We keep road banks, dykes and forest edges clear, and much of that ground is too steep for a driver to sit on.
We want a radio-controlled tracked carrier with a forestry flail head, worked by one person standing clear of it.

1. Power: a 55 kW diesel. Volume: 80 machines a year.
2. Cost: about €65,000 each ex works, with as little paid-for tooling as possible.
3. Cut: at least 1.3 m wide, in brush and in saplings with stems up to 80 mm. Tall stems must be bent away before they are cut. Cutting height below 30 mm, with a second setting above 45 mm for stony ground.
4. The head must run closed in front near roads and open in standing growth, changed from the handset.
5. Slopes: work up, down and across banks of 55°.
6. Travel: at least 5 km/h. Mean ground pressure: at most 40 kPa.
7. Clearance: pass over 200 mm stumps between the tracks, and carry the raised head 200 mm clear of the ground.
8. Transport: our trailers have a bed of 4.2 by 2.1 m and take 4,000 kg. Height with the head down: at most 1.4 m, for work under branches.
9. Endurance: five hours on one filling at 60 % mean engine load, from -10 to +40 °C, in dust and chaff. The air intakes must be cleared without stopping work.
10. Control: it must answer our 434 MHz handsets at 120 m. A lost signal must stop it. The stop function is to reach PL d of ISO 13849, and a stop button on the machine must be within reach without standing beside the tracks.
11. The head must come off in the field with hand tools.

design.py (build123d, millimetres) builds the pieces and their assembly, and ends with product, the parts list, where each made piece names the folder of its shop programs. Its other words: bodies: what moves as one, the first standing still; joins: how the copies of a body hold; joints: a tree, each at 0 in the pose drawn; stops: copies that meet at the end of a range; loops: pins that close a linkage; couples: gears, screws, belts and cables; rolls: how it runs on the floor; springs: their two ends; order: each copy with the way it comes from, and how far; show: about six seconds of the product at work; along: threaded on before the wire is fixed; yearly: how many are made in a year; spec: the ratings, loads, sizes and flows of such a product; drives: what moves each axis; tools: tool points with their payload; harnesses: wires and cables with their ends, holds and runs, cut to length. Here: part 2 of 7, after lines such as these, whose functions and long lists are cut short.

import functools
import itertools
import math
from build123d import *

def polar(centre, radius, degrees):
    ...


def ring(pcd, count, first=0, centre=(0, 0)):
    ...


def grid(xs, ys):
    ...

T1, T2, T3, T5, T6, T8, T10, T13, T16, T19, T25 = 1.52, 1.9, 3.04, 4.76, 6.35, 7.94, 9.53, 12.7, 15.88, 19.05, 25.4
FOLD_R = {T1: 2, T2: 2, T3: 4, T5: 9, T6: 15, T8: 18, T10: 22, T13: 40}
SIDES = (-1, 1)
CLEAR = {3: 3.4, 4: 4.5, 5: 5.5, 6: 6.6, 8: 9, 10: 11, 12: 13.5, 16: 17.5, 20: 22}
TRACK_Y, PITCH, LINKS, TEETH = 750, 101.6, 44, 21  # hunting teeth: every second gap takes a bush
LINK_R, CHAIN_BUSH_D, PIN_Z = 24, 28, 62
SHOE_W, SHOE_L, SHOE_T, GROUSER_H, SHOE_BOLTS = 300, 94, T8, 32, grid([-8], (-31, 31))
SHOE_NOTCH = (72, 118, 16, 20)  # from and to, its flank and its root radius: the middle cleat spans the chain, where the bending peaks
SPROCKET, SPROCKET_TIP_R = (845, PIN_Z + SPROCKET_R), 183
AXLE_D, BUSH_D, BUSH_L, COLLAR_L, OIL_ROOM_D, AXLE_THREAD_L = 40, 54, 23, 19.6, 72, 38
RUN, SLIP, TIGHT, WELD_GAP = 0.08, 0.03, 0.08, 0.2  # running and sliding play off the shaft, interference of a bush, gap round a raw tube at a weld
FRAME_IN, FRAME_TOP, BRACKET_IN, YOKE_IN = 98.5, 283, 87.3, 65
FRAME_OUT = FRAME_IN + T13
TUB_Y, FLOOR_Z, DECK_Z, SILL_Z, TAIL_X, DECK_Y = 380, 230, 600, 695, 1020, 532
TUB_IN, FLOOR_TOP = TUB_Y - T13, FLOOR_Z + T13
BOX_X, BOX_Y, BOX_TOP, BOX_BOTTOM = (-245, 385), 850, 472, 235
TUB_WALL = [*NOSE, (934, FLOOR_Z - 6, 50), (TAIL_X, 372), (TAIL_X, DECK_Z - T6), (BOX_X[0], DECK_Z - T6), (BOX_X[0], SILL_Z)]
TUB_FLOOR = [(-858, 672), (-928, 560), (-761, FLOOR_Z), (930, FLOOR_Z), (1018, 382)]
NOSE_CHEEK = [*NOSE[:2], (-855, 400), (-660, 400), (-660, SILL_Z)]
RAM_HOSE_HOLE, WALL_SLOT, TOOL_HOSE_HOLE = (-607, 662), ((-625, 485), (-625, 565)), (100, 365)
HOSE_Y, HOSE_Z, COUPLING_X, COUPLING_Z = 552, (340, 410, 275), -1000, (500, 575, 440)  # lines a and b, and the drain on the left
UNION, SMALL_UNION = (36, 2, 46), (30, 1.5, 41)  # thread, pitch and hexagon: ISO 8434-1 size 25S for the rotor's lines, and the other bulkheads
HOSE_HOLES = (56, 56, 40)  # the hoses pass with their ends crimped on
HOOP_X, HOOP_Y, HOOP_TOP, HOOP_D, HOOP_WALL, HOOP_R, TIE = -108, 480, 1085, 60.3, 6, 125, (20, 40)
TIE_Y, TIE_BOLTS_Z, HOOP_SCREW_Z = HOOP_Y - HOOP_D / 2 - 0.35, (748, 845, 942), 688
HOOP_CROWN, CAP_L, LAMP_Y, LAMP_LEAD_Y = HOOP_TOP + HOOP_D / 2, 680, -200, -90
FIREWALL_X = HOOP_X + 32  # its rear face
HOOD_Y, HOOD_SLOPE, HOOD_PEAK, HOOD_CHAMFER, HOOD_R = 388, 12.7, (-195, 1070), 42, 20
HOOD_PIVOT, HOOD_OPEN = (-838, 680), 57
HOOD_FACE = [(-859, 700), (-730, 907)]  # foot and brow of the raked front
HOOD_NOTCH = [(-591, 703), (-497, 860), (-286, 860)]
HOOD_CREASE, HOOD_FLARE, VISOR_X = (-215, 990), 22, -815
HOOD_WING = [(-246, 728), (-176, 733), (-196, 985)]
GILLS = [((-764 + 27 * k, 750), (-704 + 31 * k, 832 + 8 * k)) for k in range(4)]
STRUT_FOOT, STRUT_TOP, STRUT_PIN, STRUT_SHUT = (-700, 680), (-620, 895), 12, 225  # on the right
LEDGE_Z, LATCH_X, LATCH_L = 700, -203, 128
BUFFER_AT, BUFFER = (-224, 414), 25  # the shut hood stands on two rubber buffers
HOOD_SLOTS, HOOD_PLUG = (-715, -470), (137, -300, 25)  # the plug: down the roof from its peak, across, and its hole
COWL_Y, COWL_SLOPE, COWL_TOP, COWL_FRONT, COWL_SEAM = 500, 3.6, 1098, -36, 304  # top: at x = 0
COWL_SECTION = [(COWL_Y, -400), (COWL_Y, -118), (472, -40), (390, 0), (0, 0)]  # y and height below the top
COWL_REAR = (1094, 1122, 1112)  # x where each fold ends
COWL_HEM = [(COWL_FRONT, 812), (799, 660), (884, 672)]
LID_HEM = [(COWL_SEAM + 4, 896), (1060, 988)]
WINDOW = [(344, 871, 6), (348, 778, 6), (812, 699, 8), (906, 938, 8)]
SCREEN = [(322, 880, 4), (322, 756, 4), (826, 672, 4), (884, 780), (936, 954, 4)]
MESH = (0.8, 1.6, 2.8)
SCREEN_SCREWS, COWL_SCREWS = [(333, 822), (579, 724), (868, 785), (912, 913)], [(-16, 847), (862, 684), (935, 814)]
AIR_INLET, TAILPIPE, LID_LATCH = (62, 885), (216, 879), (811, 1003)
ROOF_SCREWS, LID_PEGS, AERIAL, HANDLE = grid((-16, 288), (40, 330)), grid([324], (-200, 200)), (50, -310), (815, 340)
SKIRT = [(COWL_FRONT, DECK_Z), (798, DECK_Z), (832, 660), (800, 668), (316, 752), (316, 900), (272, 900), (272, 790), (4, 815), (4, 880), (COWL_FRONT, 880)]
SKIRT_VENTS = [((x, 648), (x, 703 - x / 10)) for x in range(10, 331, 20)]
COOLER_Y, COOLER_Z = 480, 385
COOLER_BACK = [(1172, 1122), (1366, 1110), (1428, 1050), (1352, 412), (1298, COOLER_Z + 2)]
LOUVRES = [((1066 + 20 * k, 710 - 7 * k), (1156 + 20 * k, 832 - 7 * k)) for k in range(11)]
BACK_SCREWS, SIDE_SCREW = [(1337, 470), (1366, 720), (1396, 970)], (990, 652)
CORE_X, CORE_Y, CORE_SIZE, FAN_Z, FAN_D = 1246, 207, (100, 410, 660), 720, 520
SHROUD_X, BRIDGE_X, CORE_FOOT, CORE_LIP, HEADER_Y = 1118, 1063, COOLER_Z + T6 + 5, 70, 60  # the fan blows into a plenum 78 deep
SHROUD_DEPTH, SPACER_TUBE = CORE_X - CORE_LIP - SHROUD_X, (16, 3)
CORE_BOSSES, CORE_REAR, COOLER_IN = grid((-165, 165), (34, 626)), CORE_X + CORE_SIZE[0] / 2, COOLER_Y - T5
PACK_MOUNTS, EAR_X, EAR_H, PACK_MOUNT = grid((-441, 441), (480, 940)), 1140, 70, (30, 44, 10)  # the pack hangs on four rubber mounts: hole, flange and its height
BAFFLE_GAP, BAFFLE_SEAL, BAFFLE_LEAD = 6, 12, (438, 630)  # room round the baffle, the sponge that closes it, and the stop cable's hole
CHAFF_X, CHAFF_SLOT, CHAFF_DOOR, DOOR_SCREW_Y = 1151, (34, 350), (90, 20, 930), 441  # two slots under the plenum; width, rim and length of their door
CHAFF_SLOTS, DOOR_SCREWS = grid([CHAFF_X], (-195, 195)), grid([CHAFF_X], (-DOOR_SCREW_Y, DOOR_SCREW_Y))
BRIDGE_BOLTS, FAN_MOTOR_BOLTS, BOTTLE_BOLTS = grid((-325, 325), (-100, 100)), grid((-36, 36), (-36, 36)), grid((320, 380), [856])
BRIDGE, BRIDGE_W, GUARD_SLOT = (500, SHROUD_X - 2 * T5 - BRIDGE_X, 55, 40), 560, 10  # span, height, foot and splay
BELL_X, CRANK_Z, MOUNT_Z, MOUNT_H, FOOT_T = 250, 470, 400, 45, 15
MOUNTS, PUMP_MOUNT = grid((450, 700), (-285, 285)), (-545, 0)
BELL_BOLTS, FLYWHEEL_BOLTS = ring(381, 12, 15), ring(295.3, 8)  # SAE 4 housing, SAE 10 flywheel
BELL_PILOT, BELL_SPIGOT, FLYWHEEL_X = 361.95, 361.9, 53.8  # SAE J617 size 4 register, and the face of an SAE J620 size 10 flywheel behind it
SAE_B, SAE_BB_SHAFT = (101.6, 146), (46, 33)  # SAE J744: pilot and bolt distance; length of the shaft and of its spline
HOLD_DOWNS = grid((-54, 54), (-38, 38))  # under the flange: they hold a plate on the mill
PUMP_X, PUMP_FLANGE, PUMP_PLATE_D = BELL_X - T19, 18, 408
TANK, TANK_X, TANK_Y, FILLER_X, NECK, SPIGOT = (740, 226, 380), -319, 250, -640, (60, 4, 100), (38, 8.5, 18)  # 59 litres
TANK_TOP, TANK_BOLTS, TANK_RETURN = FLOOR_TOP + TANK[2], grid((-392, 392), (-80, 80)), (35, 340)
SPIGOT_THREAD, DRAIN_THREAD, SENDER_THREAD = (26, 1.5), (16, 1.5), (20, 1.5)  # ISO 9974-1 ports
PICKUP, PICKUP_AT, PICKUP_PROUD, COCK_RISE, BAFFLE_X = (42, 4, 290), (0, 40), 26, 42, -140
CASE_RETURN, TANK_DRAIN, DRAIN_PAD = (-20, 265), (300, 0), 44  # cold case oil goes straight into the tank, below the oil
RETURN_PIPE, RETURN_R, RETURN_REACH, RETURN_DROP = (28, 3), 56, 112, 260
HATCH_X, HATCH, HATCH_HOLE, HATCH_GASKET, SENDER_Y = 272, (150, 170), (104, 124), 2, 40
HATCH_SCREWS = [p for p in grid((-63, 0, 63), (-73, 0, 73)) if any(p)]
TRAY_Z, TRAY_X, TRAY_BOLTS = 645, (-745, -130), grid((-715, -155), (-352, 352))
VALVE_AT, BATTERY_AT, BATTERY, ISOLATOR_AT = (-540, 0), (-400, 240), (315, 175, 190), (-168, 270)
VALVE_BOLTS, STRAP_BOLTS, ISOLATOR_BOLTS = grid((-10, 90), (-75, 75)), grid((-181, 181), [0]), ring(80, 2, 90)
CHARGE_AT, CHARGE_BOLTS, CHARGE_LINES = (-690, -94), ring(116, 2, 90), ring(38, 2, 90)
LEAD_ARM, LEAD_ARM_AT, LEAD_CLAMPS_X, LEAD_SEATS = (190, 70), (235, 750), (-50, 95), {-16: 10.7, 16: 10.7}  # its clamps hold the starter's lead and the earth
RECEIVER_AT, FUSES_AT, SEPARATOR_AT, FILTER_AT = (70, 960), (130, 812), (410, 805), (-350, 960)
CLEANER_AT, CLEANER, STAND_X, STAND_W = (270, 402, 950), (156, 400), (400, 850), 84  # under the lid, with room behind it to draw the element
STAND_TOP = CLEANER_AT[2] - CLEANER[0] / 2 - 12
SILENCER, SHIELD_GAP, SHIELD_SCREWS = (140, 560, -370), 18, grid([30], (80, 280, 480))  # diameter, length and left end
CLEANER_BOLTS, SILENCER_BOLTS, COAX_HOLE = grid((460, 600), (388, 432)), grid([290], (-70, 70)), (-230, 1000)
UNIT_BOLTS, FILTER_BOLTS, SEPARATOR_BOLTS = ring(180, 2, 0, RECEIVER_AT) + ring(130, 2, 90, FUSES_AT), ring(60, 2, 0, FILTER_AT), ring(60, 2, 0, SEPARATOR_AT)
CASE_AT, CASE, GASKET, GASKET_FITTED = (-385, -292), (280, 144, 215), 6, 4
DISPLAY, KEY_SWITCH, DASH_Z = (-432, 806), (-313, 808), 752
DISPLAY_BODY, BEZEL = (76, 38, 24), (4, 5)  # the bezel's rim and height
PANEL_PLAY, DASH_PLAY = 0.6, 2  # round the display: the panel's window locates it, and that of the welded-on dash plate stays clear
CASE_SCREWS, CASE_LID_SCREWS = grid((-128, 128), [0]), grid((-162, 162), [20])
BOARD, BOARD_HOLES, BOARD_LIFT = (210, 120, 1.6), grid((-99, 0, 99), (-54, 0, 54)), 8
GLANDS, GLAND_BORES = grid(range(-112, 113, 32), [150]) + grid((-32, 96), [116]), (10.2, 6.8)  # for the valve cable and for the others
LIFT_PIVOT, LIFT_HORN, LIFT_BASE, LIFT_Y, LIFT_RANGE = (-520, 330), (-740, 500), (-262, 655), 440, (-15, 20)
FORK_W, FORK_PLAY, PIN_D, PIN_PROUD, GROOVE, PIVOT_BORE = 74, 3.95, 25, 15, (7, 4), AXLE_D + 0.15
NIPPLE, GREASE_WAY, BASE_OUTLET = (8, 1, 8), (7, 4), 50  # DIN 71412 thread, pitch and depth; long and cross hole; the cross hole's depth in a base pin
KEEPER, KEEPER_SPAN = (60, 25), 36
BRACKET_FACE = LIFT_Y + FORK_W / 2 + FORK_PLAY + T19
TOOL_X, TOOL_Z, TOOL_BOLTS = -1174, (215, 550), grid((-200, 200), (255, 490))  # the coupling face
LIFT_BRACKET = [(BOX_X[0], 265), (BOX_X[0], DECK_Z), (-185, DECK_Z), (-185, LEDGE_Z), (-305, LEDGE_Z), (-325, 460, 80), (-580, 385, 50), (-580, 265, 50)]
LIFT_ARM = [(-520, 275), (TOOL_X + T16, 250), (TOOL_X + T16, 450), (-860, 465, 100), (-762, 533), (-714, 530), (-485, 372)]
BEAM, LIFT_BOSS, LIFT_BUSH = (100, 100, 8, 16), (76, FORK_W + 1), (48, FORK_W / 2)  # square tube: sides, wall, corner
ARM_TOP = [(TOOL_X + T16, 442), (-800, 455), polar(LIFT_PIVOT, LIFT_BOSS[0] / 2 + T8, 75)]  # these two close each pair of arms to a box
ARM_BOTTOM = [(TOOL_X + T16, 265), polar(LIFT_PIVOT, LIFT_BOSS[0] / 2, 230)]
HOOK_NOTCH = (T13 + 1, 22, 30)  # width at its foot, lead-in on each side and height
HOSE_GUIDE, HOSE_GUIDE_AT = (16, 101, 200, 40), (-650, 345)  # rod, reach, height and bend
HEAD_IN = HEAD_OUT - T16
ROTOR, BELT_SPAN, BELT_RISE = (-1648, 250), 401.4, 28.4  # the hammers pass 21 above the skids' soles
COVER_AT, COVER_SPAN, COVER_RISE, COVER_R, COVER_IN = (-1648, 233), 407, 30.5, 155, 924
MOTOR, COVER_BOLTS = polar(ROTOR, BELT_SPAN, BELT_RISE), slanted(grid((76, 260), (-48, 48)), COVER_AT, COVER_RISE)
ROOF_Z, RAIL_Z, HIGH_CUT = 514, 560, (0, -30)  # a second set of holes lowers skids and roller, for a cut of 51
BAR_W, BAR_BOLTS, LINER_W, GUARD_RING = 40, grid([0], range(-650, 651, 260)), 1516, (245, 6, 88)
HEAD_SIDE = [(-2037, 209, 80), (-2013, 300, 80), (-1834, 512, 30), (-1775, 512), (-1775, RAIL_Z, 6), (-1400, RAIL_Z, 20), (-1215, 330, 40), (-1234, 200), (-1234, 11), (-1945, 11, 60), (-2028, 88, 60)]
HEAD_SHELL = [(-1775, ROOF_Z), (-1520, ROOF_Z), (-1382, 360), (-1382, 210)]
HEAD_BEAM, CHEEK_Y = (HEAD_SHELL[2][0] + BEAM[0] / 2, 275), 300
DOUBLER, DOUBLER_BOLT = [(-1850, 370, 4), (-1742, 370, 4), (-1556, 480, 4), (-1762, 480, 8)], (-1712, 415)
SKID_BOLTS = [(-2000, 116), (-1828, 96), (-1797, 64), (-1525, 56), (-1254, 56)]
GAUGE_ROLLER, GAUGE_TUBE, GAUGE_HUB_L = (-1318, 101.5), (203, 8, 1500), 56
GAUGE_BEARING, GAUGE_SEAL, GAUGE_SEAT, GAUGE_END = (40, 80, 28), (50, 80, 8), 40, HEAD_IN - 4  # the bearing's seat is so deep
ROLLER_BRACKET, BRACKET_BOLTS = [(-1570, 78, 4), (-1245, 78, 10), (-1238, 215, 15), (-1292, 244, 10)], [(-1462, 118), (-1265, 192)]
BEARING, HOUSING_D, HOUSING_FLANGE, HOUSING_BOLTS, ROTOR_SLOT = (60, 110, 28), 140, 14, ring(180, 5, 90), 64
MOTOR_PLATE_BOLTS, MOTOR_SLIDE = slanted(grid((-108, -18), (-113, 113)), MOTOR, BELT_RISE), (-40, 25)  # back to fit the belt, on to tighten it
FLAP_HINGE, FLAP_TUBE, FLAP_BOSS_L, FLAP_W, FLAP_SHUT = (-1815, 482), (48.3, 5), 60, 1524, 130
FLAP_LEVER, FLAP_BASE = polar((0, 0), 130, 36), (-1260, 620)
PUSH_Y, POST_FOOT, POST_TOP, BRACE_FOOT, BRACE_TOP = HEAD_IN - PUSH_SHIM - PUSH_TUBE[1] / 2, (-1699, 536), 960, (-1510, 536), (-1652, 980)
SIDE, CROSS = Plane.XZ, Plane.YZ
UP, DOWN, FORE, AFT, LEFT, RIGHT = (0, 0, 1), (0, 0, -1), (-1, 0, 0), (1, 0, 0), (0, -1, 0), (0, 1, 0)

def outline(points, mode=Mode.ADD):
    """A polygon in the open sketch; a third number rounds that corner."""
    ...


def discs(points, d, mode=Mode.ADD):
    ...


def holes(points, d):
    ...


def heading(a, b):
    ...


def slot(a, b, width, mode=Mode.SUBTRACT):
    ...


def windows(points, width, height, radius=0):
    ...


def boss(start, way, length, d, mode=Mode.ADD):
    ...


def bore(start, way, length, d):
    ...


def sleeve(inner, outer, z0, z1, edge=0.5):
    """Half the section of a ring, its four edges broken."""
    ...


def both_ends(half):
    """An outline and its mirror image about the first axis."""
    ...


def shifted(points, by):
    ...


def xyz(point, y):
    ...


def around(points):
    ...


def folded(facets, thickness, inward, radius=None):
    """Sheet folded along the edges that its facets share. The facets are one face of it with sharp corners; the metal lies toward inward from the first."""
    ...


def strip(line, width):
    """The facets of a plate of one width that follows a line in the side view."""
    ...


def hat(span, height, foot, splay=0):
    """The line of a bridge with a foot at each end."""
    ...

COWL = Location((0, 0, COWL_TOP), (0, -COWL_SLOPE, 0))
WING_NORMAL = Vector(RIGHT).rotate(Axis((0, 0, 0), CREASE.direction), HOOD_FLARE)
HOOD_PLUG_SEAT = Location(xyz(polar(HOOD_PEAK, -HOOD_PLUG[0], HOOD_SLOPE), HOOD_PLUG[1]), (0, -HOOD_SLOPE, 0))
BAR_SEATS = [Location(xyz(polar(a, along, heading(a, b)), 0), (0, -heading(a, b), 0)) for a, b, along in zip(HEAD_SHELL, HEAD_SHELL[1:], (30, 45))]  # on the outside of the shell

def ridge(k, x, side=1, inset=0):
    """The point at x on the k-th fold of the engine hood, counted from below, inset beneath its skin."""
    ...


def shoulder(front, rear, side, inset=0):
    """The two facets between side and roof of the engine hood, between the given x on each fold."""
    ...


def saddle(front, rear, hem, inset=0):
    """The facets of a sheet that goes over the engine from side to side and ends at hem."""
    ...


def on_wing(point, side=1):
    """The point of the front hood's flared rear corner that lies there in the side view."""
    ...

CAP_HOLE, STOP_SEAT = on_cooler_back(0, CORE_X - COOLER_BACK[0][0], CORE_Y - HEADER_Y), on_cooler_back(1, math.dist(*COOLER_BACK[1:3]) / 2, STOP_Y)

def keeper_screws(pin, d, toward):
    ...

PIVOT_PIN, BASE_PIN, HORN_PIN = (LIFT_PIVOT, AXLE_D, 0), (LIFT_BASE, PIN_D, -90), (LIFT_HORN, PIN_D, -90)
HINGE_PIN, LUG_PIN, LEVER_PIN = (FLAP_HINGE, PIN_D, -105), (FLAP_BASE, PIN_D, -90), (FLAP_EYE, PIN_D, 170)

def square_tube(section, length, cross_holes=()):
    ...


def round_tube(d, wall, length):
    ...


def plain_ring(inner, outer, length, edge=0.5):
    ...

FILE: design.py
def make_shoe():
    """A plate with its rear edge folded out as the grouser, which has three cleats."""
    x, low, (near, far, flank, root) = SHOE_L / 2, LINK_R + GROUSER_H, SHOE_NOTCH
    with BuildPart() as part:
        folded(strip([(-x, LINK_R), (x, LINK_R), (x, PIN_Z)], SHOE_W), SHOE_T, UP)
        with BuildSketch(CROSS.offset(x)):
            for s in SIDES:
                outline([(s * near, PIN_Z), (s * (near + flank), low, root), (s * (far - flank), low, root), (s * far, PIN_Z)])
        extrude(amount=-SHOE_T, mode=Mode.SUBTRACT)
        for point in SHOE_BOLTS:
            bore((*point, LINK_R), UP, SHOE_T, CLEAR[12])
    return part.part


# ---------------------------------------------------------------- tub and roll bar


def make_tub_wall():
    with BuildPart() as part:
        with BuildSketch(SIDE):
            outline(TUB_WALL)
            holes([RAM_HOSE_HOLE], 46)
            slot(*WALL_SLOT, 24)
            holes([HOOD_PIVOT], 10)
            holes([STRUT_FOOT], 6)
            holes([LIFT_PIVOT], AXLE_D + 4)  # for the welding mandrel, and to drive the pin out
            windows([TOOL_HOSE_HOLE], 190, 150, 40)
            windows([(SPROCKET[0], 290)], 180, 80, 32)
        extrude(amount=T13 / 2, both=True)
    return part.part


def make_tub_floor():
    with BuildPart() as part:
        folded(strip(TUB_FLOOR, 2 * TUB_IN), T13, AFT)
        with BuildSketch(Plane.XY.offset(FLOOR_Z)):
            for side in SIDES:
                discs(shifted(TANK_BOLTS, (TANK_X, side * TANK_Y)), 10)
                slot(*grid([TANK_X + TANK_DRAIN[0]], (side * TANK_Y, side * (TANK_Y - 40))), DRAIN_PAD + 4, Mode.ADD)  # under the tank's drain plug
            discs([(620, 0)], 80)  # under the sump's drain plug
        extrude(amount=T13, mode=Mode.SUBTRACT)
    return part.part


def make_bulkhead():  # ties the rear outrigger webs together under the engine
    half = [(TUB_IN, FLOOR_TOP), (TUB_IN, BOX_TOP), (300, BOX_TOP, 20), (190, 368, 60)]
    with BuildPart() as part:
        with BuildSketch(CROSS):
            outline([(s * y, *rest) for s in SIDES for y, *rest in half[::s]])
            windows(grid((-228, 228), [284]), 164, 56, 24)
        extrude(amount=-T13)
    return part.part


def make_nose_cheek():
    with BuildPart() as part:
        with BuildSketch(SIDE):
            outline(NOSE_CHEEK)
            holes([HOOD_PIVOT], 12.4)
        extrude(amount=T5 / 2, both=True)
    return part.part


def make_outrigger_web():
    inner, top = TRACK_Y - FRAME_OUT, DECK_Z - T6
    with BuildPart() as part:
        with BuildSketch(CROSS):
            outline([(TUB_Y, BOX_BOTTOM), (inner, BOX_BOTTOM), (inner, FRAME_TOP), (BOX_Y, FRAME_TOP), (BOX_Y, BOX_TOP, FOLD_R[T10] + T10), (505, BOX_TOP, 20), (505, top), (TUB_Y, top)])
            for z, d in zip(HOSE_Z, HOSE_HOLES):
                holes([(HOSE_Y, z)], d)
        extrude(amount=T13 / 2, both=True)
    return part.part


def make_outrigger_cover():
    x = (BOX_X[1] - BOX_X[0]) / 2 - T13
    line = [(TUB_Y, BOX_TOP), (BOX_Y, BOX_TOP), (BOX_Y, FRAME_TOP)]
    with BuildPart() as part:
        folded([[(-x, *a), (x, *a), (x, *b), (-x, *b)] for a, b in zip(line, line[1:])], T10, DOWN)
    return part.part


def make_outrigger_floor():
    with BuildPart() as part:
        with BuildSketch():
            Rectangle(BOX_X[1] - BOX_X[0] - 2 * T13, TRACK_Y - FRAME_OUT - TUB_Y)
            windows([(0, 0)], 300, 130, 50)
        extrude(amount=T10)
    return part.part


def make_deck():
    x = (TAIL_X - BOX_X[0]) / 2
    line = [(TUB_IN, DECK_Z), (DECK_Y, DECK_Z), (DECK_Y, DECK_Z - 48)]
    with BuildPart() as part:
        folded([[(-x, *a), (x, *a), (x, *b), (-x, *b)] for a, b in zip(line, line[1:])], T6, DOWN)
    return part.part


def make_hose_guard():  # it also stays the drive plate against the tub
    with BuildPart() as part:
        folded(strip([(-125, 245), (-80, 350), (80, 350), (130, 280)], TRACK_Y - FRAME_IN - TUB_Y), T8, AFT)
    return part.part


def make_engine_bracket():
    with BuildPart() as part:
        folded(strip([(-62, -62), (-62, 0), (62, 0), (62, -62)], 130), T8, AFT)
        bore((0, MOUNTS[-1][1] - TUB_IN + 65, 0), DOWN, T8, CLEAR[12])
    return part.part


def make_pump_stool():
    height = MOUNT_Z - FLOOR_TOP - T8
    with BuildPart() as part:
        folded(strip(hat(120, height, 70, 50), 110), T8, UP)
        bore((0, 0, height), UP, T8, CLEAR[12])
    return part.part


def make_tray_lug():
    with BuildPart() as part:
        with BuildSketch():
            Rectangle(50, 2 * (TUB_IN - TRAY_BOLTS[-1][1]))
            holes([(0, 0)], 8)
        extrude(amount=-T10)
    return part.part


def make_tray_post():
    with BuildPart() as part:
        with BuildSketch(SIDE):
            Rectangle(50, TRAY_Z - T5 - DECK_Z, align=(Align.CENTER, Align.MIN))
        extrude(amount=T13 / 2, both=True)
    return part.part


def make_hoop():
    with BuildPart() as part:
        with BuildLine(CROSS):
            FilletPolyline((-HOOP_Y, DECK_Z), (-HOOP_Y, HOOP_TOP), (HOOP_Y, HOOP_TOP), (HOOP_Y, DECK_Z), radius=HOOP_R)
        with BuildSketch(Plane((0, -HOOP_Y, DECK_Z))):
            Circle(HOOP_D / 2)
            Circle(HOOP_D / 2 - HOOP_WALL, mode=Mode.SUBTRACT)
        sweep()
    return part.part


def make_rear_hoop():
    """A screw on each side closes the vent hole that its welding needs."""
    with BuildPart() as part:
        add(make_hoop())
        for s in SIDES:
            bore((0, s * HOOP_Y, HOOP_SCREW_Z), (0, s, 0), HOOP_D, 10)
    return part.part


def make_hoop_tie():
    with BuildPart() as part:
        with BuildSketch():
            Rectangle(*TIE)
        extrude(amount=HOOP_TOP - HOOP_R - DECK_Z)
        for z in TIE_BOLTS_Z:
            bore((0, -TIE[1] / 2, z - DECK_Z), RIGHT, TIE[1], CLEAR[8])
    return part.part


def make_hoop_cap():
    with BuildPart() as part:
        folded(strip([(-82, -24), (-58, 0), (54, 0)], CAP_L), T5, UP)
        bore((0, LAMP_Y, 0), UP, T5, CLEAR[10])
        bore((0, LAMP_LEAD_Y, 0), UP, T5, 18)
    return part.part


def make_firewall():
    half = [(TIE_Y, 732), (TIE_Y, 962), (420, 1000), (365, 1045)]
    with BuildPart() as part:
        flanges = [[(0, s * TIE_Y, 732), (-50, s * TIE_Y, 732), (-50, s * TIE_Y, 958), (0, s * TIE_Y, 958)] for s in SIDES]
        folded([[(0, s * y, z) for s in SIDES for y, z in half[::-s]], *flanges], T5, FORE)
        with BuildSketch(CROSS):
            discs(UNIT_BOLTS, CLEAR[6])
            discs([COAX_HOLE], 18)
        extrude(amount=-T5, mode=Mode.SUBTRACT)
        for z in TIE_BOLTS_Z:
            bore((HOOP_X - FIREWALL_X, -TIE_Y, z), RIGHT, 2 * TIE_Y, CLEAR[8])
    return part.part


def make_lead_arm():  # it carries the battery's leads past the firewall's edge and over the fuel tank
    length, width = LEAD_ARM
    with BuildPart() as part:
        with BuildSketch():
            outline(both_ends([(0, width / 2), (length, width / 2, 2)]))
        extrude(amount=T6)
    return part.part


# ---------------------------------------------------------------- hoods


def make_front_hood():
    def roof(x, y, drop=0):
        return x, y, HOOD_PEAK[1] + (x - HOOD_PEAK[0]) * math.tan(math.radians(HOOD_SLOPE)) - drop

    rear, top = HOOD_PEAK[0], HOOD_Y - HOOD_CHAMFER
    facets = [[roof(VISOR_X, -top), roof(rear, -top), roof(rear, top), roof(VISOR_X, top)]]
    for s in SIDES:
        y = s * HOOD_Y
        facets.append([roof(VISOR_X, s * top), roof(rear, s * top), roof(rear - 8, y, HOOD_CHAMFER), roof(VISOR_X + 8, y, HOOD_CHAMFER)])
        ear = [(HOOD_PIVOT[0] + dx, HOOD_PIVOT[1] + dz) for dx, dz in ((-17, -8), (-8, -16), (8, -16), (17, -8), (24, 20))]
        facets.append([roof(rear - 8, y, HOOD_CHAMFER), roof(HOOD_FACE[1][0], y, HOOD_CHAMFER), *[xyz(p, y) for p in (HOOD_FACE[0], *ear, *HOOD_NOTCH, HOOD_CREASE)]])
        facets.append([on_wing(p, s) for p in (HOOD_CREASE, HOOD_NOTCH[-1], *HOOD_WING)])
    with BuildPart() as part:
        folded(facets, T2, DOWN, HOOD_R)
        with BuildSketch(SIDE):
            for gill in GILLS:
                slot(*gill, 8, Mode.ADD)
            discs([HOOD_PIVOT], 12.3)
        extrude(amount=HOOD_Y, both=True, mode=Mode.SUBTRACT)
        along = Vector(xyz(polar((0, 0), 1, HOOD_SLOPE), 0))
        for s, x in itertools.product(SIDES, HOOD_SLOTS):
            with BuildSketch(Plane(roof(x, s * (top + 18), 18), along, along.cross(Vector(0, s, -1)))):
                SlotOverall(160, 8)
            extrude(amount=T2, both=True, mode=Mode.SUBTRACT)
        with Locations(HOOD_PLUG_SEAT):
            Hole(HOOD_PLUG[2] / 2, T2)
    return part.part


def make_grille_frame():
    height = math.dist(*HOOD_FACE) - 12
    with BuildPart() as part:
        with BuildSketch():
            Rectangle(2 * (HOOD_Y - T2), height, align=(Align.CENTER, Align.MIN))
            windows([(0, height / 2 + 2)], 2 * HOOD_Y - 70, height - 36, 20)
        extrude(amount=-T2)
    return part.part


def make_grille():
    with BuildPart() as part:
        with BuildSketch():
            outline([(-372, 8), (372, 8), (372, 250), (335, 290), (-335, 290), (-372, 250)])
            windows(grid(range(-276, 277, 138), range(42, 205, 18)), 124, 7)
        extrude(amount=-T1)
    return part.part


def make_strut_boss():
    return round_tube(20, 7, HOOD_Y - T2 - TUB_IN)  # tapped M6


def make_latch_ledge():
    with BuildPart() as part:
        with BuildSketch():
            outline([(-300, TUB_Y + 12), (-183, TUB_Y + 12), (-183, 506, 4), (-300, 506, 20)])
            holes([BUFFER_AT], 6)
        extrude(amount=T6 / 2, both=True)
    return part.part


def make_hood_foot():
    (x, y), z = BUFFER_AT, LEDGE_Z + T6 + BUFFER + T5
    wing = [(u, on_wing((u, z))[1] - T2 / WING_NORMAL.Y) for u in (x + 28, x - 18)]
    with BuildPart() as part:
        with BuildSketch():
            outline([(x - 18, y - 15, 6), (x + 18, y - 15, 6), *wing])
        extrude(amount=T5 / 2, both=True)
    return part.part


def cut_vents(xs, side):
    """Two rows of slots in the shoulder of the engine hood."""
    for k, length in ((0, 52), (1, 46)):
        low, high = (Vector(0, side * y, z) for y, z in COWL_SECTION[k + 1:k + 3])
        facet = COWL * Plane((low + high) / 2, AFT, Vector(AFT).cross(high - low)).location
        with Locations(*[facet * Pos(x, 0) for x in xs]):
            Box(8, length, 4 * T2, mode=Mode.SUBTRACT)


def cowl(side):
    front, seam, y = [COWL_FRONT] * 3, [COWL_SEAM] * 3, side * COWL_Y
    under_lid = [(LID_HEM[1][0] - 2, LID_HEM[1][1] - 4), (COWL_SEAM, LID_HEM[0][1] - 4)]
    wall = [ridge(0, COWL_SEAM, side), ridge(0, COWL_FRONT, side), *[xyz(p, y) for p in COWL_HEM + under_lid]]
    edge = [ridge(2, x, side) for x in (COWL_FRONT, COWL_SEAM)]
    with BuildPart() as part:
        folded([wall, *shoulder(front, seam, side), [*edge, *[(x, side, z) for x, _, z in edge[::-1]]]], T2, (0, -side, 0), HOOD_R)
        with BuildSketch(SIDE.offset(-y)):
            outline(WINDOW)
            discs(SCREEN_SCREWS, CLEAR[6])
            discs(COWL_SCREWS, CLEAR[8])
            discs([p for k in range(5) for p in ring(25 * k, max(1, 6 * k), 0, AIR_INLET)], 8)
            if side < 0:
                slot(*ring(24, 2, 90, TAILPIPE), 88, Mode.ADD)
        extrude(amount=T2, both=True, mode=Mode.SUBTRACT)
        cut_vents(range(-20, 281, 20), side)
        with BuildSketch(COWL):
            discs([(x, side * v) for x, v in ROOF_SCREWS], CLEAR[8])
            if side < 0:
                discs([AERIAL], 16.5)
        extrude(amount=-T2, mode=Mode.SUBTRACT)
    return part.part


def make_left_cowl():
    return cowl(-1)


def make_right_cowl():
    return cowl(1)


def make_screen():
    """The frame that clamps the mesh behind the cowl's window."""
    with BuildPart() as part:
        with BuildSketch(SIDE):
            outline(SCREEN)
            outline(WINDOW, Mode.SUBTRACT)
            holes(SCREEN_SCREWS, CLEAR[6])
        extrude(amount=T1 / 2, both=True)
    return part.part


def make_screen_mesh():
    thickness, slit, pitch = MESH
    with BuildPart() as part:
        with BuildSketch(mode=Mode.PRIVATE) as slits:
            outline([p[:2] for p in WINDOW])
            with Locations(*[(WINDOW[1][0] + 2 + k * pitch, WINDOW[1][1]) for k in range(int((WINDOW[-1][0] - WINDOW[1][0] - 4) / pitch))]):
                Rectangle(slit, 400, mode=Mode.INTERSECT)
        with BuildSketch(SIDE.offset(-thickness / 2)):
            outline(SCREEN)
            holes(SCREEN_SCREWS, CLEAR[6])
            add(slits.sketch, mode=Mode.SUBTRACT)
        extrude(amount=thickness)
    return part.part


def make_lid():
    with BuildPart() as part:
        folded(saddle([LID_HEM[0][0]] * 3, COWL_REAR, LID_HEM), T2, DOWN, HOOD_R)
        for side in SIDES:
            cut_vents(range(345, 606, 20), side)
        with BuildSketch(SIDE):
            with Locations(LID_LATCH):
                Rectangle(84, 30)
        extrude(amount=COWL_Y, both=True, mode=Mode.SUBTRACT)
        with BuildSketch(COWL):
            discs(LID_PEGS, 13.6)
        extrude(amount=-T2, mode=Mode.SUBTRACT)
    return part.part


def make_lid_handle():
    with BuildPart() as part:
        folded(strip(hat(80, 26, 22, 30), 30), T3, UP)
    return part.part


def make_lid_strike():
    with BuildPart() as part:
        with BuildSketch():
            outline([(-18, 0), (-12, -20, 3), (6, -20, 3), (6, 0)])
        extrude(amount=T8 / 2, both=True)
    return part.part


def arch(front, rear, hem, roof_holes=(), side_holes=()):
    """A band under the engine hood, which is screwed to it."""
    with BuildPart() as part:
        folded(saddle(front, rear, hem, T2), T5, DOWN, HOOD_R - T5 + 1)
        if roof_holes:
            with BuildSketch(COWL):
                discs(roof_holes, CLEAR[8])
            extrude(amount=-T2 - T5, mode=Mode.SUBTRACT)
        for point in side_holes:
            bore(xyz(point, -COWL_Y), RIGHT, 2 * COWL_Y, CLEAR[8])
    return part.part


def make_front_arch():
    return arch([COWL_FRONT] * 3, [4] * 3, SKIRT[:-3:-1], [(x, s * y) for x, y in ROOF_SCREWS[::2] for s in SIDES])


def make_middle_arch():
    return arch([272] * 3, [340] * 3, SKIRT[6:4:-1], [(x, s * y) for x, y in ROOF_SCREWS[1::2] for s in SIDES] + LID_PEGS)


def make_rear_arch():
    return arch([x - 45 for x in COWL_REAR], [x + 48 for x in COWL_REAR], [SKIRT[1], (892, DECK_Z)], side_holes=COWL_SCREWS[1:])


def make_skirt():
    with BuildPart() as part:
        with BuildSketch(SIDE):
            outline([*SKIRT[:2], polar(SKIRT[1], 68, heading(SKIRT[1], ridge(0, COWL_REAR[0] - 45, 1, T2)[::2])), *SKIRT[3:]])
            holes(COWL_SCREWS[:1], CLEAR[8])
            for vent in SKIRT_VENTS:
                slot(*vent, 6)
        extrude(amount=T5 / 2, both=True)
    return part.part


# ---------------------------------------------------------------- cooler housing


def make_cooler_side():
    with BuildPart() as part:
        with BuildSketch(SIDE):
            outline([(885, DECK_Z), (1140, 1050), (1154.6, 1085), (1168, COOLER_BACK[0][1]), *COOLER_BACK[1:-1], (COOLER_BACK[-1][0], COOLER_Z), (TAIL_X, COOLER_Z), (TAIL_X, DECK_Z)])
            for louvre in LOUVRES:
                slot(*louvre, 9)
            holes(BACK_SCREWS, CLEAR[6])
            holes([SIDE_SCREW], CLEAR[10])
        extrude(amount=T5 / 2, both=True)
    return part.part


def chaff_slots(z, thickness):
    with BuildSketch(Plane.XY.offset(z)) as slots:
        with Locations(*CHAFF_SLOTS):
            RectangleRounded(*CHAFF_SLOT, 8)
    extrude(slots.sketch, amount=thickness, mode=Mode.SUBTRACT)


def make_cooler_floor():
    with BuildPart() as part:
        fronts = [[(TAIL_X, s * v, z) for v, z in ((TUB_IN, COOLER_Z), (COOLER_IN, COOLER_Z), (COOLER_IN, DECK_Z), (TUB_IN, DECK_Z))] for s in SIDES]
        folded([*strip([(TAIL_X, COOLER_Z), (COOLER_BACK[-1][0] - 5, COOLER_Z)], 2 * COOLER_IN), *fronts], T6, UP)
        chaff_slots(COOLER_Z, T6)
        for point in DOOR_SCREWS:
            bore((*point, COOLER_Z), UP, T6, CLEAR[8])
    return part.part


def make_floor_seal():  # the pack squeezes it, so that no air passes underneath
    with BuildPart() as part:
        with BuildSketch():
            outline(both_ends([(SHROUD_X, CORE_Y + CORE_SIZE[1] / 2), (CORE_REAR - 4, CORE_Y + CORE_SIZE[1] / 2)]))
        extrude(amount=GASKET)
        chaff_slots(0, GASKET)
    return part.part


def make_chaff_door():
    """It comes off by hand: the chaff falls out of the plenum, and an air lance reaches the cores' faces."""
    width, rim, length = CHAFF_DOOR
    with BuildPart() as part:
        folded(strip([(-width / 2, -rim), (-width / 2, 0), (width / 2, 0), (width / 2, -rim)], length), T2, AFT)
        for _, y in DOOR_SCREWS:
            bore((0, y, 0), DOWN, T2, CLEAR[8])
    return part.part


def mount_plate(root, tip, hole, thickness):
    with BuildPart() as part:
        with BuildSketch(CROSS):
            outline(both_ends([(root, EAR_H / 2), (tip, EAR_H / 2, 18)]))
            holes([(PACK_MOUNTS[-1][0], 0)], hole)
        extrude(amount=thickness / 2, both=True)
    return part.part


def make_shroud_ear():
    return mount_plate(CORE_Y + CORE_SIZE[1] / 2, COOLER_IN - 8, PACK_MOUNT[0], T10)


def make_pack_lug():
    return mount_plate(COOLER_IN, CORE_Y + CORE_SIZE[1] / 2 + 6, 12, T13)


def baffle_outline(gap, foot):
    """The section of the cooler housing behind the cores, less a gap."""
    (x0, z0), (x1, z1) = COOLER_BACK[:2]
    y, roof = COOLER_IN - gap, z0 + (z1 - z0) * (CORE_REAR - x0) / (x1 - x0) - T3 - gap
    outline([(-y, foot), (y, foot), (y, roof), (-y, roof)])


def make_cooler_baffle():  # it parts the hot air behind the cores from the fan's suction
    with BuildPart() as part:
        with BuildSketch(CROSS):
            baffle_outline(BAFFLE_GAP, CORE_FOOT)
            windows(grid((-CORE_Y, CORE_Y), [CORE_FOOT + CORE_SIZE[2] / 2]), CORE_SIZE[1] - 30, CORE_SIZE[2] - 110, 10)
            holes([p for s in SIDES for p in shifted(CORE_BOSSES, (s * CORE_Y, CORE_FOOT))], CLEAR[8])
            holes([BAFFLE_LEAD], 18)
        extrude(amount=T2)
    return part.part


def make_baffle_seal():
    with BuildPart() as part:
        with BuildSketch(CROSS):
            baffle_outline(-1, COOLER_Z + T6)
            windows([(0, CORE_FOOT)], 2 * CORE_Y + CORE_SIZE[1], 2 * CORE_SIZE[2])
            holes([BAFFLE_LEAD], 28)
        extrude(amount=-BAFFLE_SEAL)
    return part.part


def make_cooler_back():
    y, (top, foot), (x, z) = COOLER_IN, COOLER_BACK[2:4], COOLER_BACK[0]
    down = heading(top, foot)
    edge = [polar(top, 30, down), polar(foot, -30, down)]
    facets = strip(COOLER_BACK, 2 * y - 2)
    facets[2] = strip([top, foot], 2 * y)[0]
    facets += [[xyz(p, s * y) for p in (*edge, *[polar(q, 38, down - 90) for q in edge[::-1]])] for s in SIDES]
    facets.append([(x, -460, z), (x, -400, z + 42), (x, 400, z + 42), (x, 460, z)])
    with BuildPart() as part:
        folded(facets, T3, DOWN)
        with BuildSketch(Plane(xyz(top, 0), RIGHT, xyz(polar((0, 0), 1, down + 90), 0))):
            with Locations(*grid(range(-340, 341, 170), range(-590, -49, 30))):
                Rectangle(154, 18)
        extrude(amount=-T3, mode=Mode.SUBTRACT)
        for point in BACK_SCREWS:
            bore(xyz(point, -y), RIGHT, 2 * y, CLEAR[6])
        for seat, d in ((CAP_HOLE, 64), (STOP_SEAT, 22.3)):  # over the radiator's cap, and an IEC 60947-5-1 panel hole
            with Locations(seat):
                Hole(d / 2, T3)
    return part.part


def make_fan_shroud():  # a pan that carries the pack; its rim closes against the cores
    y, low, high, x = CORE_Y + CORE_SIZE[1] / 2, CORE_FOOT, CORE_FOOT + CORE_SIZE[2] - 5, SHROUD_DEPTH - 0.5
    corners, relief = [(-y, low), (y, low), (y, high), (-y, high)], FOLD_R[T5] + 2 * T5
    rims = [(polar(a, relief, heading(a, b)), polar(b, relief, heading(b, a))) for a, b in around(corners)]
    with BuildPart() as part:
        folded([[(-T5, *p) for p in corners], *[[(-T5, *a), (-T5, *b), (x, *b), (x, *a)] for a, b in rims]], T5, AFT)
        with BuildSketch(CROSS):
            discs([(0, FAN_Z)], FAN_D + 16)
            discs([p for s in SIDES for p in shifted(CORE_BOSSES, (s * CORE_Y, CORE_FOOT))], CLEAR[8])
            discs(shifted(BRIDGE_BOLTS, (0, FAN_Z)) + BOTTLE_BOLTS + FILTER_BOLTS, CLEAR[8])
        extrude(amount=-T5, mode=Mode.SUBTRACT)
        chaff_slots(low, T5)
    return part.part


def make_shroud_spacer():
    return round_tube(*SPACER_TUBE, SHROUD_DEPTH)


def make_fan_bridge():  # carries the motor and guards the fan
    feet, guard = strip(hat(*BRIDGE), 240), strip(hat(*BRIDGE), BRIDGE_W)
    with BuildPart() as part:
        folded([feet[0], *guard[1:-1], feet[-1]], T5, UP)
        with BuildSketch():
            discs(BRIDGE_BOLTS + FAN_MOTOR_BOLTS, CLEAR[8])
            Circle(25.2)
            with Locations(*grid((-156, 0, 156), [s * y for s in SIDES for y in range(55, 266, 15)])):
                Rectangle(148, GUARD_SLOT)
        extrude(amount=100, mode=Mode.SUBTRACT)
    return part.part


def make_guard_end():
    span, height, _, splay = BRIDGE
    with BuildPart() as part:
        with BuildSketch(SIDE):
            outline([(-span / 2 - splay + splay / height, 1), (-span / 2, height, FOLD_R[T5] + 1), (span / 2, height, FOLD_R[T5] + 1), (span / 2 + splay - splay / height, 1)])
            windows(grid((-160, 0, 160), (14, 29)), 152, GUARD_SLOT)
        extrude(amount=T3 / 2, both=True)
    return part.part




def make_pump_plate():
    """Its spigot centres it in the flywheel housing, and is milled in one set-up with the pump's pilot bore."""
    with BuildPart() as part:
        boss((0, 0, 0), UP, T19, PUMP_PLATE_D)
        boss((0, 0, 0), DOWN, T25 - T19, BELL_SPIGOT)  # SAE 4
        with BuildSketch(Plane.XY.offset(T19)):
            discs(BELL_BOLTS, CLEAR[10])
            discs([(0, 0)], SAE_B[0])  # SAE B
            discs(ring(SAE_B[1], 2), 12)
            discs(ring(381, 4), 8)  # for jacking screws
            discs(HOLD_DOWNS, CLEAR[6])
        extrude(amount=-T25, mode=Mode.SUBTRACT)
    return part.part

def make_tank_shell():
    """Top and one side."""
    x, y, z = TANK[0] / 2, TANK[1] / 2, TANK[2]
    line = [(-y, T3), (-y, z), (y, z)]
    with BuildPart() as part:
        folded([[(-x, *a), (x, *a), (x, *b), (-x, *b)] for a, b in zip(line, line[1:])], T3, RIGHT)
        bore((FILLER_X - TANK_X, 0, z), DOWN, T3, NECK[0] - 2 * NECK[1])
        with BuildSketch(Plane((HATCH_X, 0, z))):
            RectangleRounded(*HATCH_HOLE, 20)
        extrude(amount=-T3, mode=Mode.SUBTRACT)
    return part.part


def make_tank_side():
    with BuildPart() as part:
        with BuildSketch(SIDE):
            Rectangle(TANK[0], TANK[2] - 2 * T3)
        extrude(amount=T3)
    return part.part


def make_tank_floor():
    with BuildPart() as part:
        with BuildSketch():
            RectangleRounded(TANK[0] + 76, TANK[1] + 6, 10)
            holes(TANK_BOLTS, CLEAR[10])
            holes([TANK_DRAIN], 22)
        extrude(amount=T3)
    return part.part


def tank_plate(openings):
    y, z = TANK[1] / 2 - T3, TANK[2] - T3
    with BuildPart() as part:
        with BuildSketch(CROSS):
            outline([(-y, T3), (y, T3), (y, z), (-y, z, FOLD_R[T3] + 0.5)])
            for d, points in openings.items():
                holes(points, d)
        extrude(amount=T3 / 2, both=True)
    return part.part


def make_tank_front():
    return tank_plate({PICKUP[0] + 2 * WELD_GAP: [PICKUP_AT]})


def make_tank_rear():
    return tank_plate({22: [TANK_RETURN, CASE_RETURN]})


def make_tank_baffle():
    """Its lower openings reach the floor, so that the tank runs empty."""
    return tank_plate({PICKUP[0] + 2: [PICKUP_AT], 54: grid((-66, 66), (20, 340))})


def hatch_plate(thickness, screw, sender=False):
    with BuildPart() as part:
        with BuildSketch():
            RectangleRounded(*HATCH, 12)
            holes(HATCH_SCREWS, screw)
            holes([(0, SENDER_Y)], SENDER_THREAD[0]) if sender else windows([(0, 0)], *HATCH_HOLE, 20)
        extrude(amount=thickness)
    return part.part


def make_hatch_flange():
    return hatch_plate(T10, 6)


def make_hatch_gasket():
    return hatch_plate(HATCH_GASKET, CLEAR[6])


def make_hatch_cover():
    return hatch_plate(T10, CLEAR[6], True)


def make_drain_pad():
    with BuildPart() as part:
        with BuildSketch():
            Circle(DRAIN_PAD / 2)
            holes([(0, 0)], DRAIN_THREAD[0])
        extrude(amount=-T10)
    return part.part


def make_tank_spigot():
    d, _, length = SPIGOT
    return round_tube(d, (d - SPIGOT_THREAD[0]) / 2, length)


def make_pickup_pipe():
    """It draws from the middle of the floor, which stays covered on a slope."""
    return round_tube(*PICKUP)


def make_return_pipe():  # it ends under the oil on any slope, so that the return beats no air into it
    d, wall = RETURN_PIPE
    with BuildPart() as part:
        with BuildLine(SIDE):
            FilletPolyline((0, 0), (-RETURN_REACH, 0), (-RETURN_REACH, -RETURN_DROP), radius=RETURN_R)
        with BuildSketch(CROSS):
            Circle(d / 2)
            Circle(d / 2 - wall, mode=Mode.SUBTRACT)
        sweep()
    return part.part


def make_filler_neck():
    return round_tube(*NECK)


def make_heat_shield():
    """Rolled round the silencer with an air gap, and open toward the engine."""
    r, length = SILENCER[0] / 2 + SHIELD_GAP, SILENCER[1]
    with BuildPart() as part:
        with BuildSketch(SIDE):
            slot((0, 0), (2 * r, 0), 2 * (r + T1), Mode.ADD)
            slot((0, 0), (2 * r, 0), 2 * r)
            outline([(14, -2 * r), (14, 0), (80, 0), (80, 2 * r), (4 * r, 2 * r), (4 * r, -2 * r)], Mode.SUBTRACT)
        extrude(amount=-length)
        for point in SHIELD_SCREWS:
            bore((*point, r), UP, T1, CLEAR[6])
    return part.part


def make_cleaner_stand():
    """The air cleaner lies on it, and the fuel separator hangs on its rear leg."""
    with BuildPart() as part:
        with Locations((0, SEPARATOR_AT[0], 0)):
            folded(strip([(STAND_X[0], DECK_Z), (STAND_X[0], STAND_TOP), (STAND_X[1], STAND_TOP), (STAND_X[1], DECK_Z)], STAND_W), T6, AFT)
        for point in CLEANER_BOLTS:
            bore((*point, STAND_TOP), DOWN, T6, CLEAR[8])
        for point in SEPARATOR_BOLTS:
            bore((STAND_X[1], *point), FORE, T6, CLEAR[8])
    return part.part


def make_tray():
    with BuildPart() as part:
        with BuildSketch():
            outline(both_ends([(TRAY_X[0], TUB_IN - 5, 8), (TRAY_X[1], TUB_IN - 5, 8)]))
            holes(TRAY_BOLTS, CLEAR[8])
            holes(grid([FILLER_X], (-TANK_Y, TANK_Y)), NECK[0] + 16)
            holes(TRAY_NUTS, CLEAR[8])
            slot(*shifted(CHARGE_LINES, CHARGE_AT), 40)
            holes(shifted(CASE_SCREWS + CASE_LID_SCREWS, CASE_AT) + shifted(ISOLATOR_BOLTS, ISOLATOR_AT), CLEAR[6])
        extrude(amount=-T5)
    return part.part


def make_battery_frame():
    with BuildPart() as part:
        with BuildSketch():
            RectangleRounded(BATTERY[0] + 30, BATTERY[1] + 30, 10)
            windows([(0, 0)], BATTERY[0] + 0.6, BATTERY[1] + 0.6)
            split(bisect_by=Plane((0, 24, 0), z_dir=RIGHT))
        extrude(amount=T13)
    return part.part


def make_battery_strap():
    with BuildPart() as part:
        folded(strip(hat(BATTERY[0] + 2, BATTERY[2], 36), 40), T3, UP)
        with BuildSketch():
            discs(STRAP_BOLTS, CLEAR[8])
        extrude(amount=T3, mode=Mode.SUBTRACT)
    return part.part


def make_control_case():
    x, y, z = CASE[0] / 2, CASE[1] / 2, CASE[2]
    line = [(-y, 0), (y, 0), (y, z)]
    with BuildPart() as part:
        folded([[(-x, *a), (x, *a), (x, *b), (-x, *b)] for a, b in zip(line, line[1:])], T2, UP)
        with BuildSketch(SIDE):
            discs(GLANDS, 20)
        extrude(amount=-y, mode=Mode.SUBTRACT)
        with BuildSketch():
            discs(CASE_SCREWS, CLEAR[6])
            discs(BOARD_HOLES, 4.2)
        extrude(amount=T2, mode=Mode.SUBTRACT)
    return part.part


def switch_plate(width, foot, top, thickness, play):
    display, key = shifted([DISPLAY, KEY_SWITCH], (-CASE_AT[0], -TRAY_Z))
    with BuildPart() as part:
        with BuildSketch(SIDE):
            with Locations((0, (top + foot) / 2)):
                Rectangle(width, top - foot)
            windows([display], DISPLAY_BODY[0] + play, DISPLAY_BODY[1] + play)
            holes([key], 22.3)  # IEC 60947-5-1 panel hole
        extrude(amount=thickness)
    return part.part


def make_control_panel():
    return switch_plate(CASE[0], T2, CASE[2], -T2, PANEL_PLAY)


def make_dash_plate():
    return switch_plate(CASE[0] - 10, DASH_Z - TRAY_Z, CASE[2] - 5, T2, DASH_PLAY)


def make_case_end():
    y, z = CASE[1] / 2 - T2, CASE[2]
    with BuildPart() as part:
        with BuildSketch(CROSS):
            outline([(-y, T2), (y, T2, FOLD_R[T2] + 0.2), (y, z), (-y, z)])
        extrude(amount=T2 / 2, both=True)
    return part.part


def make_case_gasket():
    with BuildPart() as part:
        with BuildSketch():
            Rectangle(CASE[0] + 4, CASE[1] + 4)
            windows([(0, 0)], CASE[0] - 20, CASE[1] - 20)
        extrude(amount=-GASKET)
    return part.part


def make_control_lid():
    with BuildPart() as part:
        folded(strip(hat(CASE[0] + 10, CASE[2] + GASKET_FITTED, 28), CASE[1] + 4), T2, UP)
        with BuildSketch():
            discs(CASE_LID_SCREWS, CLEAR[6])
        extrude(amount=T2, mode=Mode.SUBTRACT)
    return part.part


def make_controller_board():
    with BuildPart() as part:
        with BuildSketch():
            Rectangle(*BOARD[:2])
            holes(BOARD_HOLES, 3.2)
        extrude(amount=BOARD[2])
    return part.part


# ---------------------------------------------------------------- lift


def make_lift_bracket():
    """It is bored as a loose plate; the four are welded to the tub on one mandrel through their pivot bores."""
    with BuildPart() as part:
        with BuildSketch(SIDE):
            outline(LIFT_BRACKET)
            holes([LIFT_PIVOT], PIVOT_BORE)
            holes([LIFT_BASE], PIN_D)
            holes(keeper_screws(*PIVOT_PIN) + keeper_screws(*BASE_PIN), 8)
        extrude(amount=T19 / 2, both=True)
    return part.part


def make_lift_arm():
    with BuildPart() as part:
        with BuildSketch(SIDE):
            outline(LIFT_ARM)
            discs([LIFT_PIVOT], 112)
            discs([LIFT_HORN], 82)
            holes([LIFT_PIVOT], LIFT_BOSS[0] + 0.3)
            holes([LIFT_HORN], PIN_D)
            holes(keeper_screws(*HORN_PIN), 8)
        extrude(amount=T13 / 2, both=True)
    return part.part


def make_arm_top():
    with BuildPart() as part:
        folded(strip(ARM_TOP, FORK_W - 2 * T13), T8, DOWN)
    return part.part


def make_arm_bottom():
    with BuildPart() as part:
        with BuildSketch(CROSS):
            Rectangle(FORK_W - 2 * T13, math.dist(*ARM_BOTTOM), align=(Align.CENTER, Align.MIN))
        extrude(amount=T8)
    return part.part


BOSS_WAY = ((0, -LIFT_BOSS[0] / 2, LIFT_BOSS[1] / 2), RIGHT, LIFT_BOSS[0] / 4)  # for grease, between the bushes


def make_lift_boss():
    """Both are bored in line after the lift frame is welded."""
    d, length = LIFT_BOSS
    with BuildPart() as part:
        with BuildSketch(SIDE):
            outline(sleeve(LIFT_BUSH[0], d, 0, length, 1))
        revolve(axis=Axis.Z)
        grease_way(*BOSS_WAY)
    return part.part


def make_lift_bush():
    return plain_ring(AXLE_D + TIGHT, LIFT_BUSH[0] + TIGHT, LIFT_BUSH[1], 0.8)


def make_lift_beam():
    return square_tube(BEAM, 2 * LIFT_Y - FORK_W)


def coupling_face(width, thickness, hole, notches=()):
    foot, lead, height = HOOK_NOTCH
    ear = [(0, -5), (0, 0), (lead, height, 3), (lead + 14, height, 3), (lead + 26, -5)]
    with BuildPart() as part:
        with BuildSketch(CROSS):
            with Locations((0, sum(TOOL_Z) / 2)):
                RectangleRounded(width, TOOL_Z[1] - TOOL_Z[0], 20)
            for y, s in itertools.product(notches, SIDES):
                outline([(y + s * (foot / 2 + u), TOOL_Z[1] + v, *corner) for u, v, *corner in ear])
            holes(TOOL_BOLTS, hole)
        extrude(amount=thickness)
    return part.part


def make_tool_plate():
    """The head's hooks slide down its two V-notches, which line the bolt holes up."""
    return coupling_face(2 * LIFT_Y + FORK_W + 14, T16, CLEAR[20], (-CHEEK_Y, CHEEK_Y))


def make_coupling_plate():
    y = LIFT_Y + FORK_W / 2
    with BuildPart() as part:
        with BuildSketch(CROSS):
            outline([(y, 370), (HOSE_Y + 32, 470, 20), (HOSE_Y + 32, COUPLING_Z[1] + 32, 20), (HOSE_Y - 34, COUPLING_Z[1] + 32, 20), (y, 455)])
            holes(grid([HOSE_Y], COUPLING_Z[:2]), SMALL_UNION[0] + 0.5)
        extrude(amount=T8 / 2, both=True)
    return part.part


def make_hose_guide():  # keeps the rotor's hoses off the track
    d, reach, height, bend = HOSE_GUIDE
    with BuildPart() as part:
        with BuildLine(CROSS):
            FilletPolyline((0, 0), (-reach, 0), (-reach, height), radius=bend)
        with BuildSketch(SIDE):
            Circle(d / 2)
        sweep()
    return part.part


def grease_way(mouth, way, length):
    bore(mouth, way, NIPPLE[2], NIPPLE[0])
    bore(mouth, way, length, GREASE_WAY[0])


def pin(d, grip, outlet=0):
    """A hardened pin; z = 0 is the face on which its keeper lies. Grease goes in at that end and comes out at the depth of outlet."""
    r, (width, depth) = (d - RUN) / 2, GROOVE
    with BuildPart() as part:
        with BuildSketch(SIDE):
            outline([(0, -grip), (r - 1, -grip), (r, 2 - grip), (r, 0), (d / 2 - depth, 0), (d / 2 - depth, width), (r, width), (r, PIN_PROUD - 1), (r - 1, PIN_PROUD), (0, PIN_PROUD)])
        revolve(axis=Axis.Z)
        if outlet:
            grease_way((0, 0, PIN_PROUD), DOWN, PIN_PROUD + outlet + GREASE_WAY[1])
            bore((0, 0, -outlet), RIGHT, d, GREASE_WAY[1])
    return part.part


def make_pivot_pin():
    return pin(AXLE_D, BRACKET_FACE - TUB_Y - 1)


def make_base_pin():
    return pin(PIN_D, BRACKET_FACE - TUB_Y - 1, BASE_OUTLET)


def make_fork_pin():
    return pin(PIN_D, FORK_W, FORK_W / 2)


def make_keeper():
    with BuildPart() as part:
        with BuildSketch(SIDE):
            RectangleRounded(*KEEPER, 3)
            holes(ring(KEEPER_SPAN, 2), CLEAR[8])
        extrude(amount=T6 / 2, both=True)
    return part.part


# ---------------------------------------------------------------- head housing


def head_side(driven):
    def twice(points):
        return points + shifted(points, HIGH_CUT)

    with BuildPart() as part:
        with BuildSketch(SIDE):
            outline(HEAD_SIDE)
            if driven:
                slot(COVER_AT, polar(COVER_AT, COVER_SPAN, COVER_RISE), 2 * COVER_R + 6, Mode.ADD)
                with Locations(polar(MOTOR, sum(MOTOR_SLIDE) / 2, BELT_RISE)):
                    RectangleRounded(128 + MOTOR_SLIDE[1] - MOTOR_SLIDE[0], 188, 40, rotation=BELT_RISE, mode=Mode.SUBTRACT)
                holes(MOTOR_PLATE_BOLTS, 12)
            holes([ROTOR], HOUSING_D)
            windows([(ROTOR[0], ROTOR[1] / 2)], ROTOR_SLOT, ROTOR[1])  # the rotor goes in from below
            holes(shifted(HOUSING_BOLTS, ROTOR) + twice(SKID_BOLTS), 12)
            holes([*twice(BRACKET_BOLTS), DOUBLER_BOLT], 16)
            slot(*twice([GAUGE_ROLLER]), GAUGE_SEAL[0] + 3)
            holes([POST_FOOT, BRACE_FOOT], 16.5)
            holes([FLAP_HINGE], PIN_D)
            holes(keeper_screws(*HINGE_PIN), 8)
        extrude(amount=T16 / 2, both=True)
    return part.part


def make_left_head_side():
    return head_side(True)


def make_right_head_side():
    return head_side(False)


def bar_holes():
    with Locations(*[seat * Pos(*p) for seat in BAR_SEATS for p in BAR_BOLTS]):
        Cylinder(CLEAR[12] / 2, 2 * (T10 + T6), mode=Mode.SUBTRACT)


def make_head_shell():
    with BuildPart() as part:
        folded(strip(HEAD_SHELL, 2 * HEAD_IN), T10, DOWN)
        bar_holes()
    return part.part


def make_wear_liner():  # the counter bars' bolts hold it in the shell
    (x, z), slope = HEAD_SHELL[0], heading(*HEAD_SHELL[1:3])
    knee = (HEAD_SHELL[1][0] + T10 * math.tan(math.radians(slope / 2)), z - T10)
    with BuildPart() as part:
        folded(strip([(x, z - T10), knee, polar(knee, 180, slope)], LINER_W), T6, DOWN, 18)
        bar_holes()
    return part.part


def make_head_beam():
    return square_tube(BEAM, 2 * HEAD_IN)


def make_counter_bar():  # it is turned round when one edge is worn
    with BuildPart() as part:
        with BuildSketch():
            Rectangle(BAR_W, LINER_W)
            holes(BAR_BOLTS, 12)
        extrude(amount=-T19)
    return part.part


def make_head_plate():
    return coupling_face(2 * CHEEK_Y + 120, -T19, 20)


def head_web(crown, ram=False):
    """A web between shell, beam and coupling plate."""
    slope, (x, z) = heading(*HEAD_SHELL[1:3]), HEAD_BEAM
    foot = [polar(HEAD_SHELL[1], 40, slope), polar(HEAD_SHELL[2], 4, slope), (x - 30, z + 50), (x + 50, z + 50), (x + 50, z - 40), (TOOL_X - T19, z - 50)]
    with BuildPart() as part:
        with BuildSketch(SIDE):
            outline([*foot, (TOOL_X - T19, TOOL_Z[1]), *crown])
            if ram:
                holes([FLAP_BASE], PIN_D)
                holes(keeper_screws(*LUG_PIN), 8)
        extrude(amount=T13 / 2, both=True)
    return part.part


def make_head_hook():
    x, z = TOOL_X + T16 + 1, TOOL_Z[1]
    return head_web([(x, z), (x + 3, z - 28), (x + 24, z - 28, 6), (x + 24, z + 30, 15), (-1290, z + 30, 40)])


def make_ram_lug():
    x, z = FLAP_BASE
    return head_web([(x + 28, z + 32, 25), (x - 28, z + 32, 25), (x - 40, z - 66, 20)], True)


def make_doubler():
    with BuildPart() as part:
        with BuildSketch(SIDE):
            outline(DOUBLER)
            holes([DOUBLER_BOLT], CLEAR[16])
        extrude(amount=T10 / 2, both=True)
    return part.part
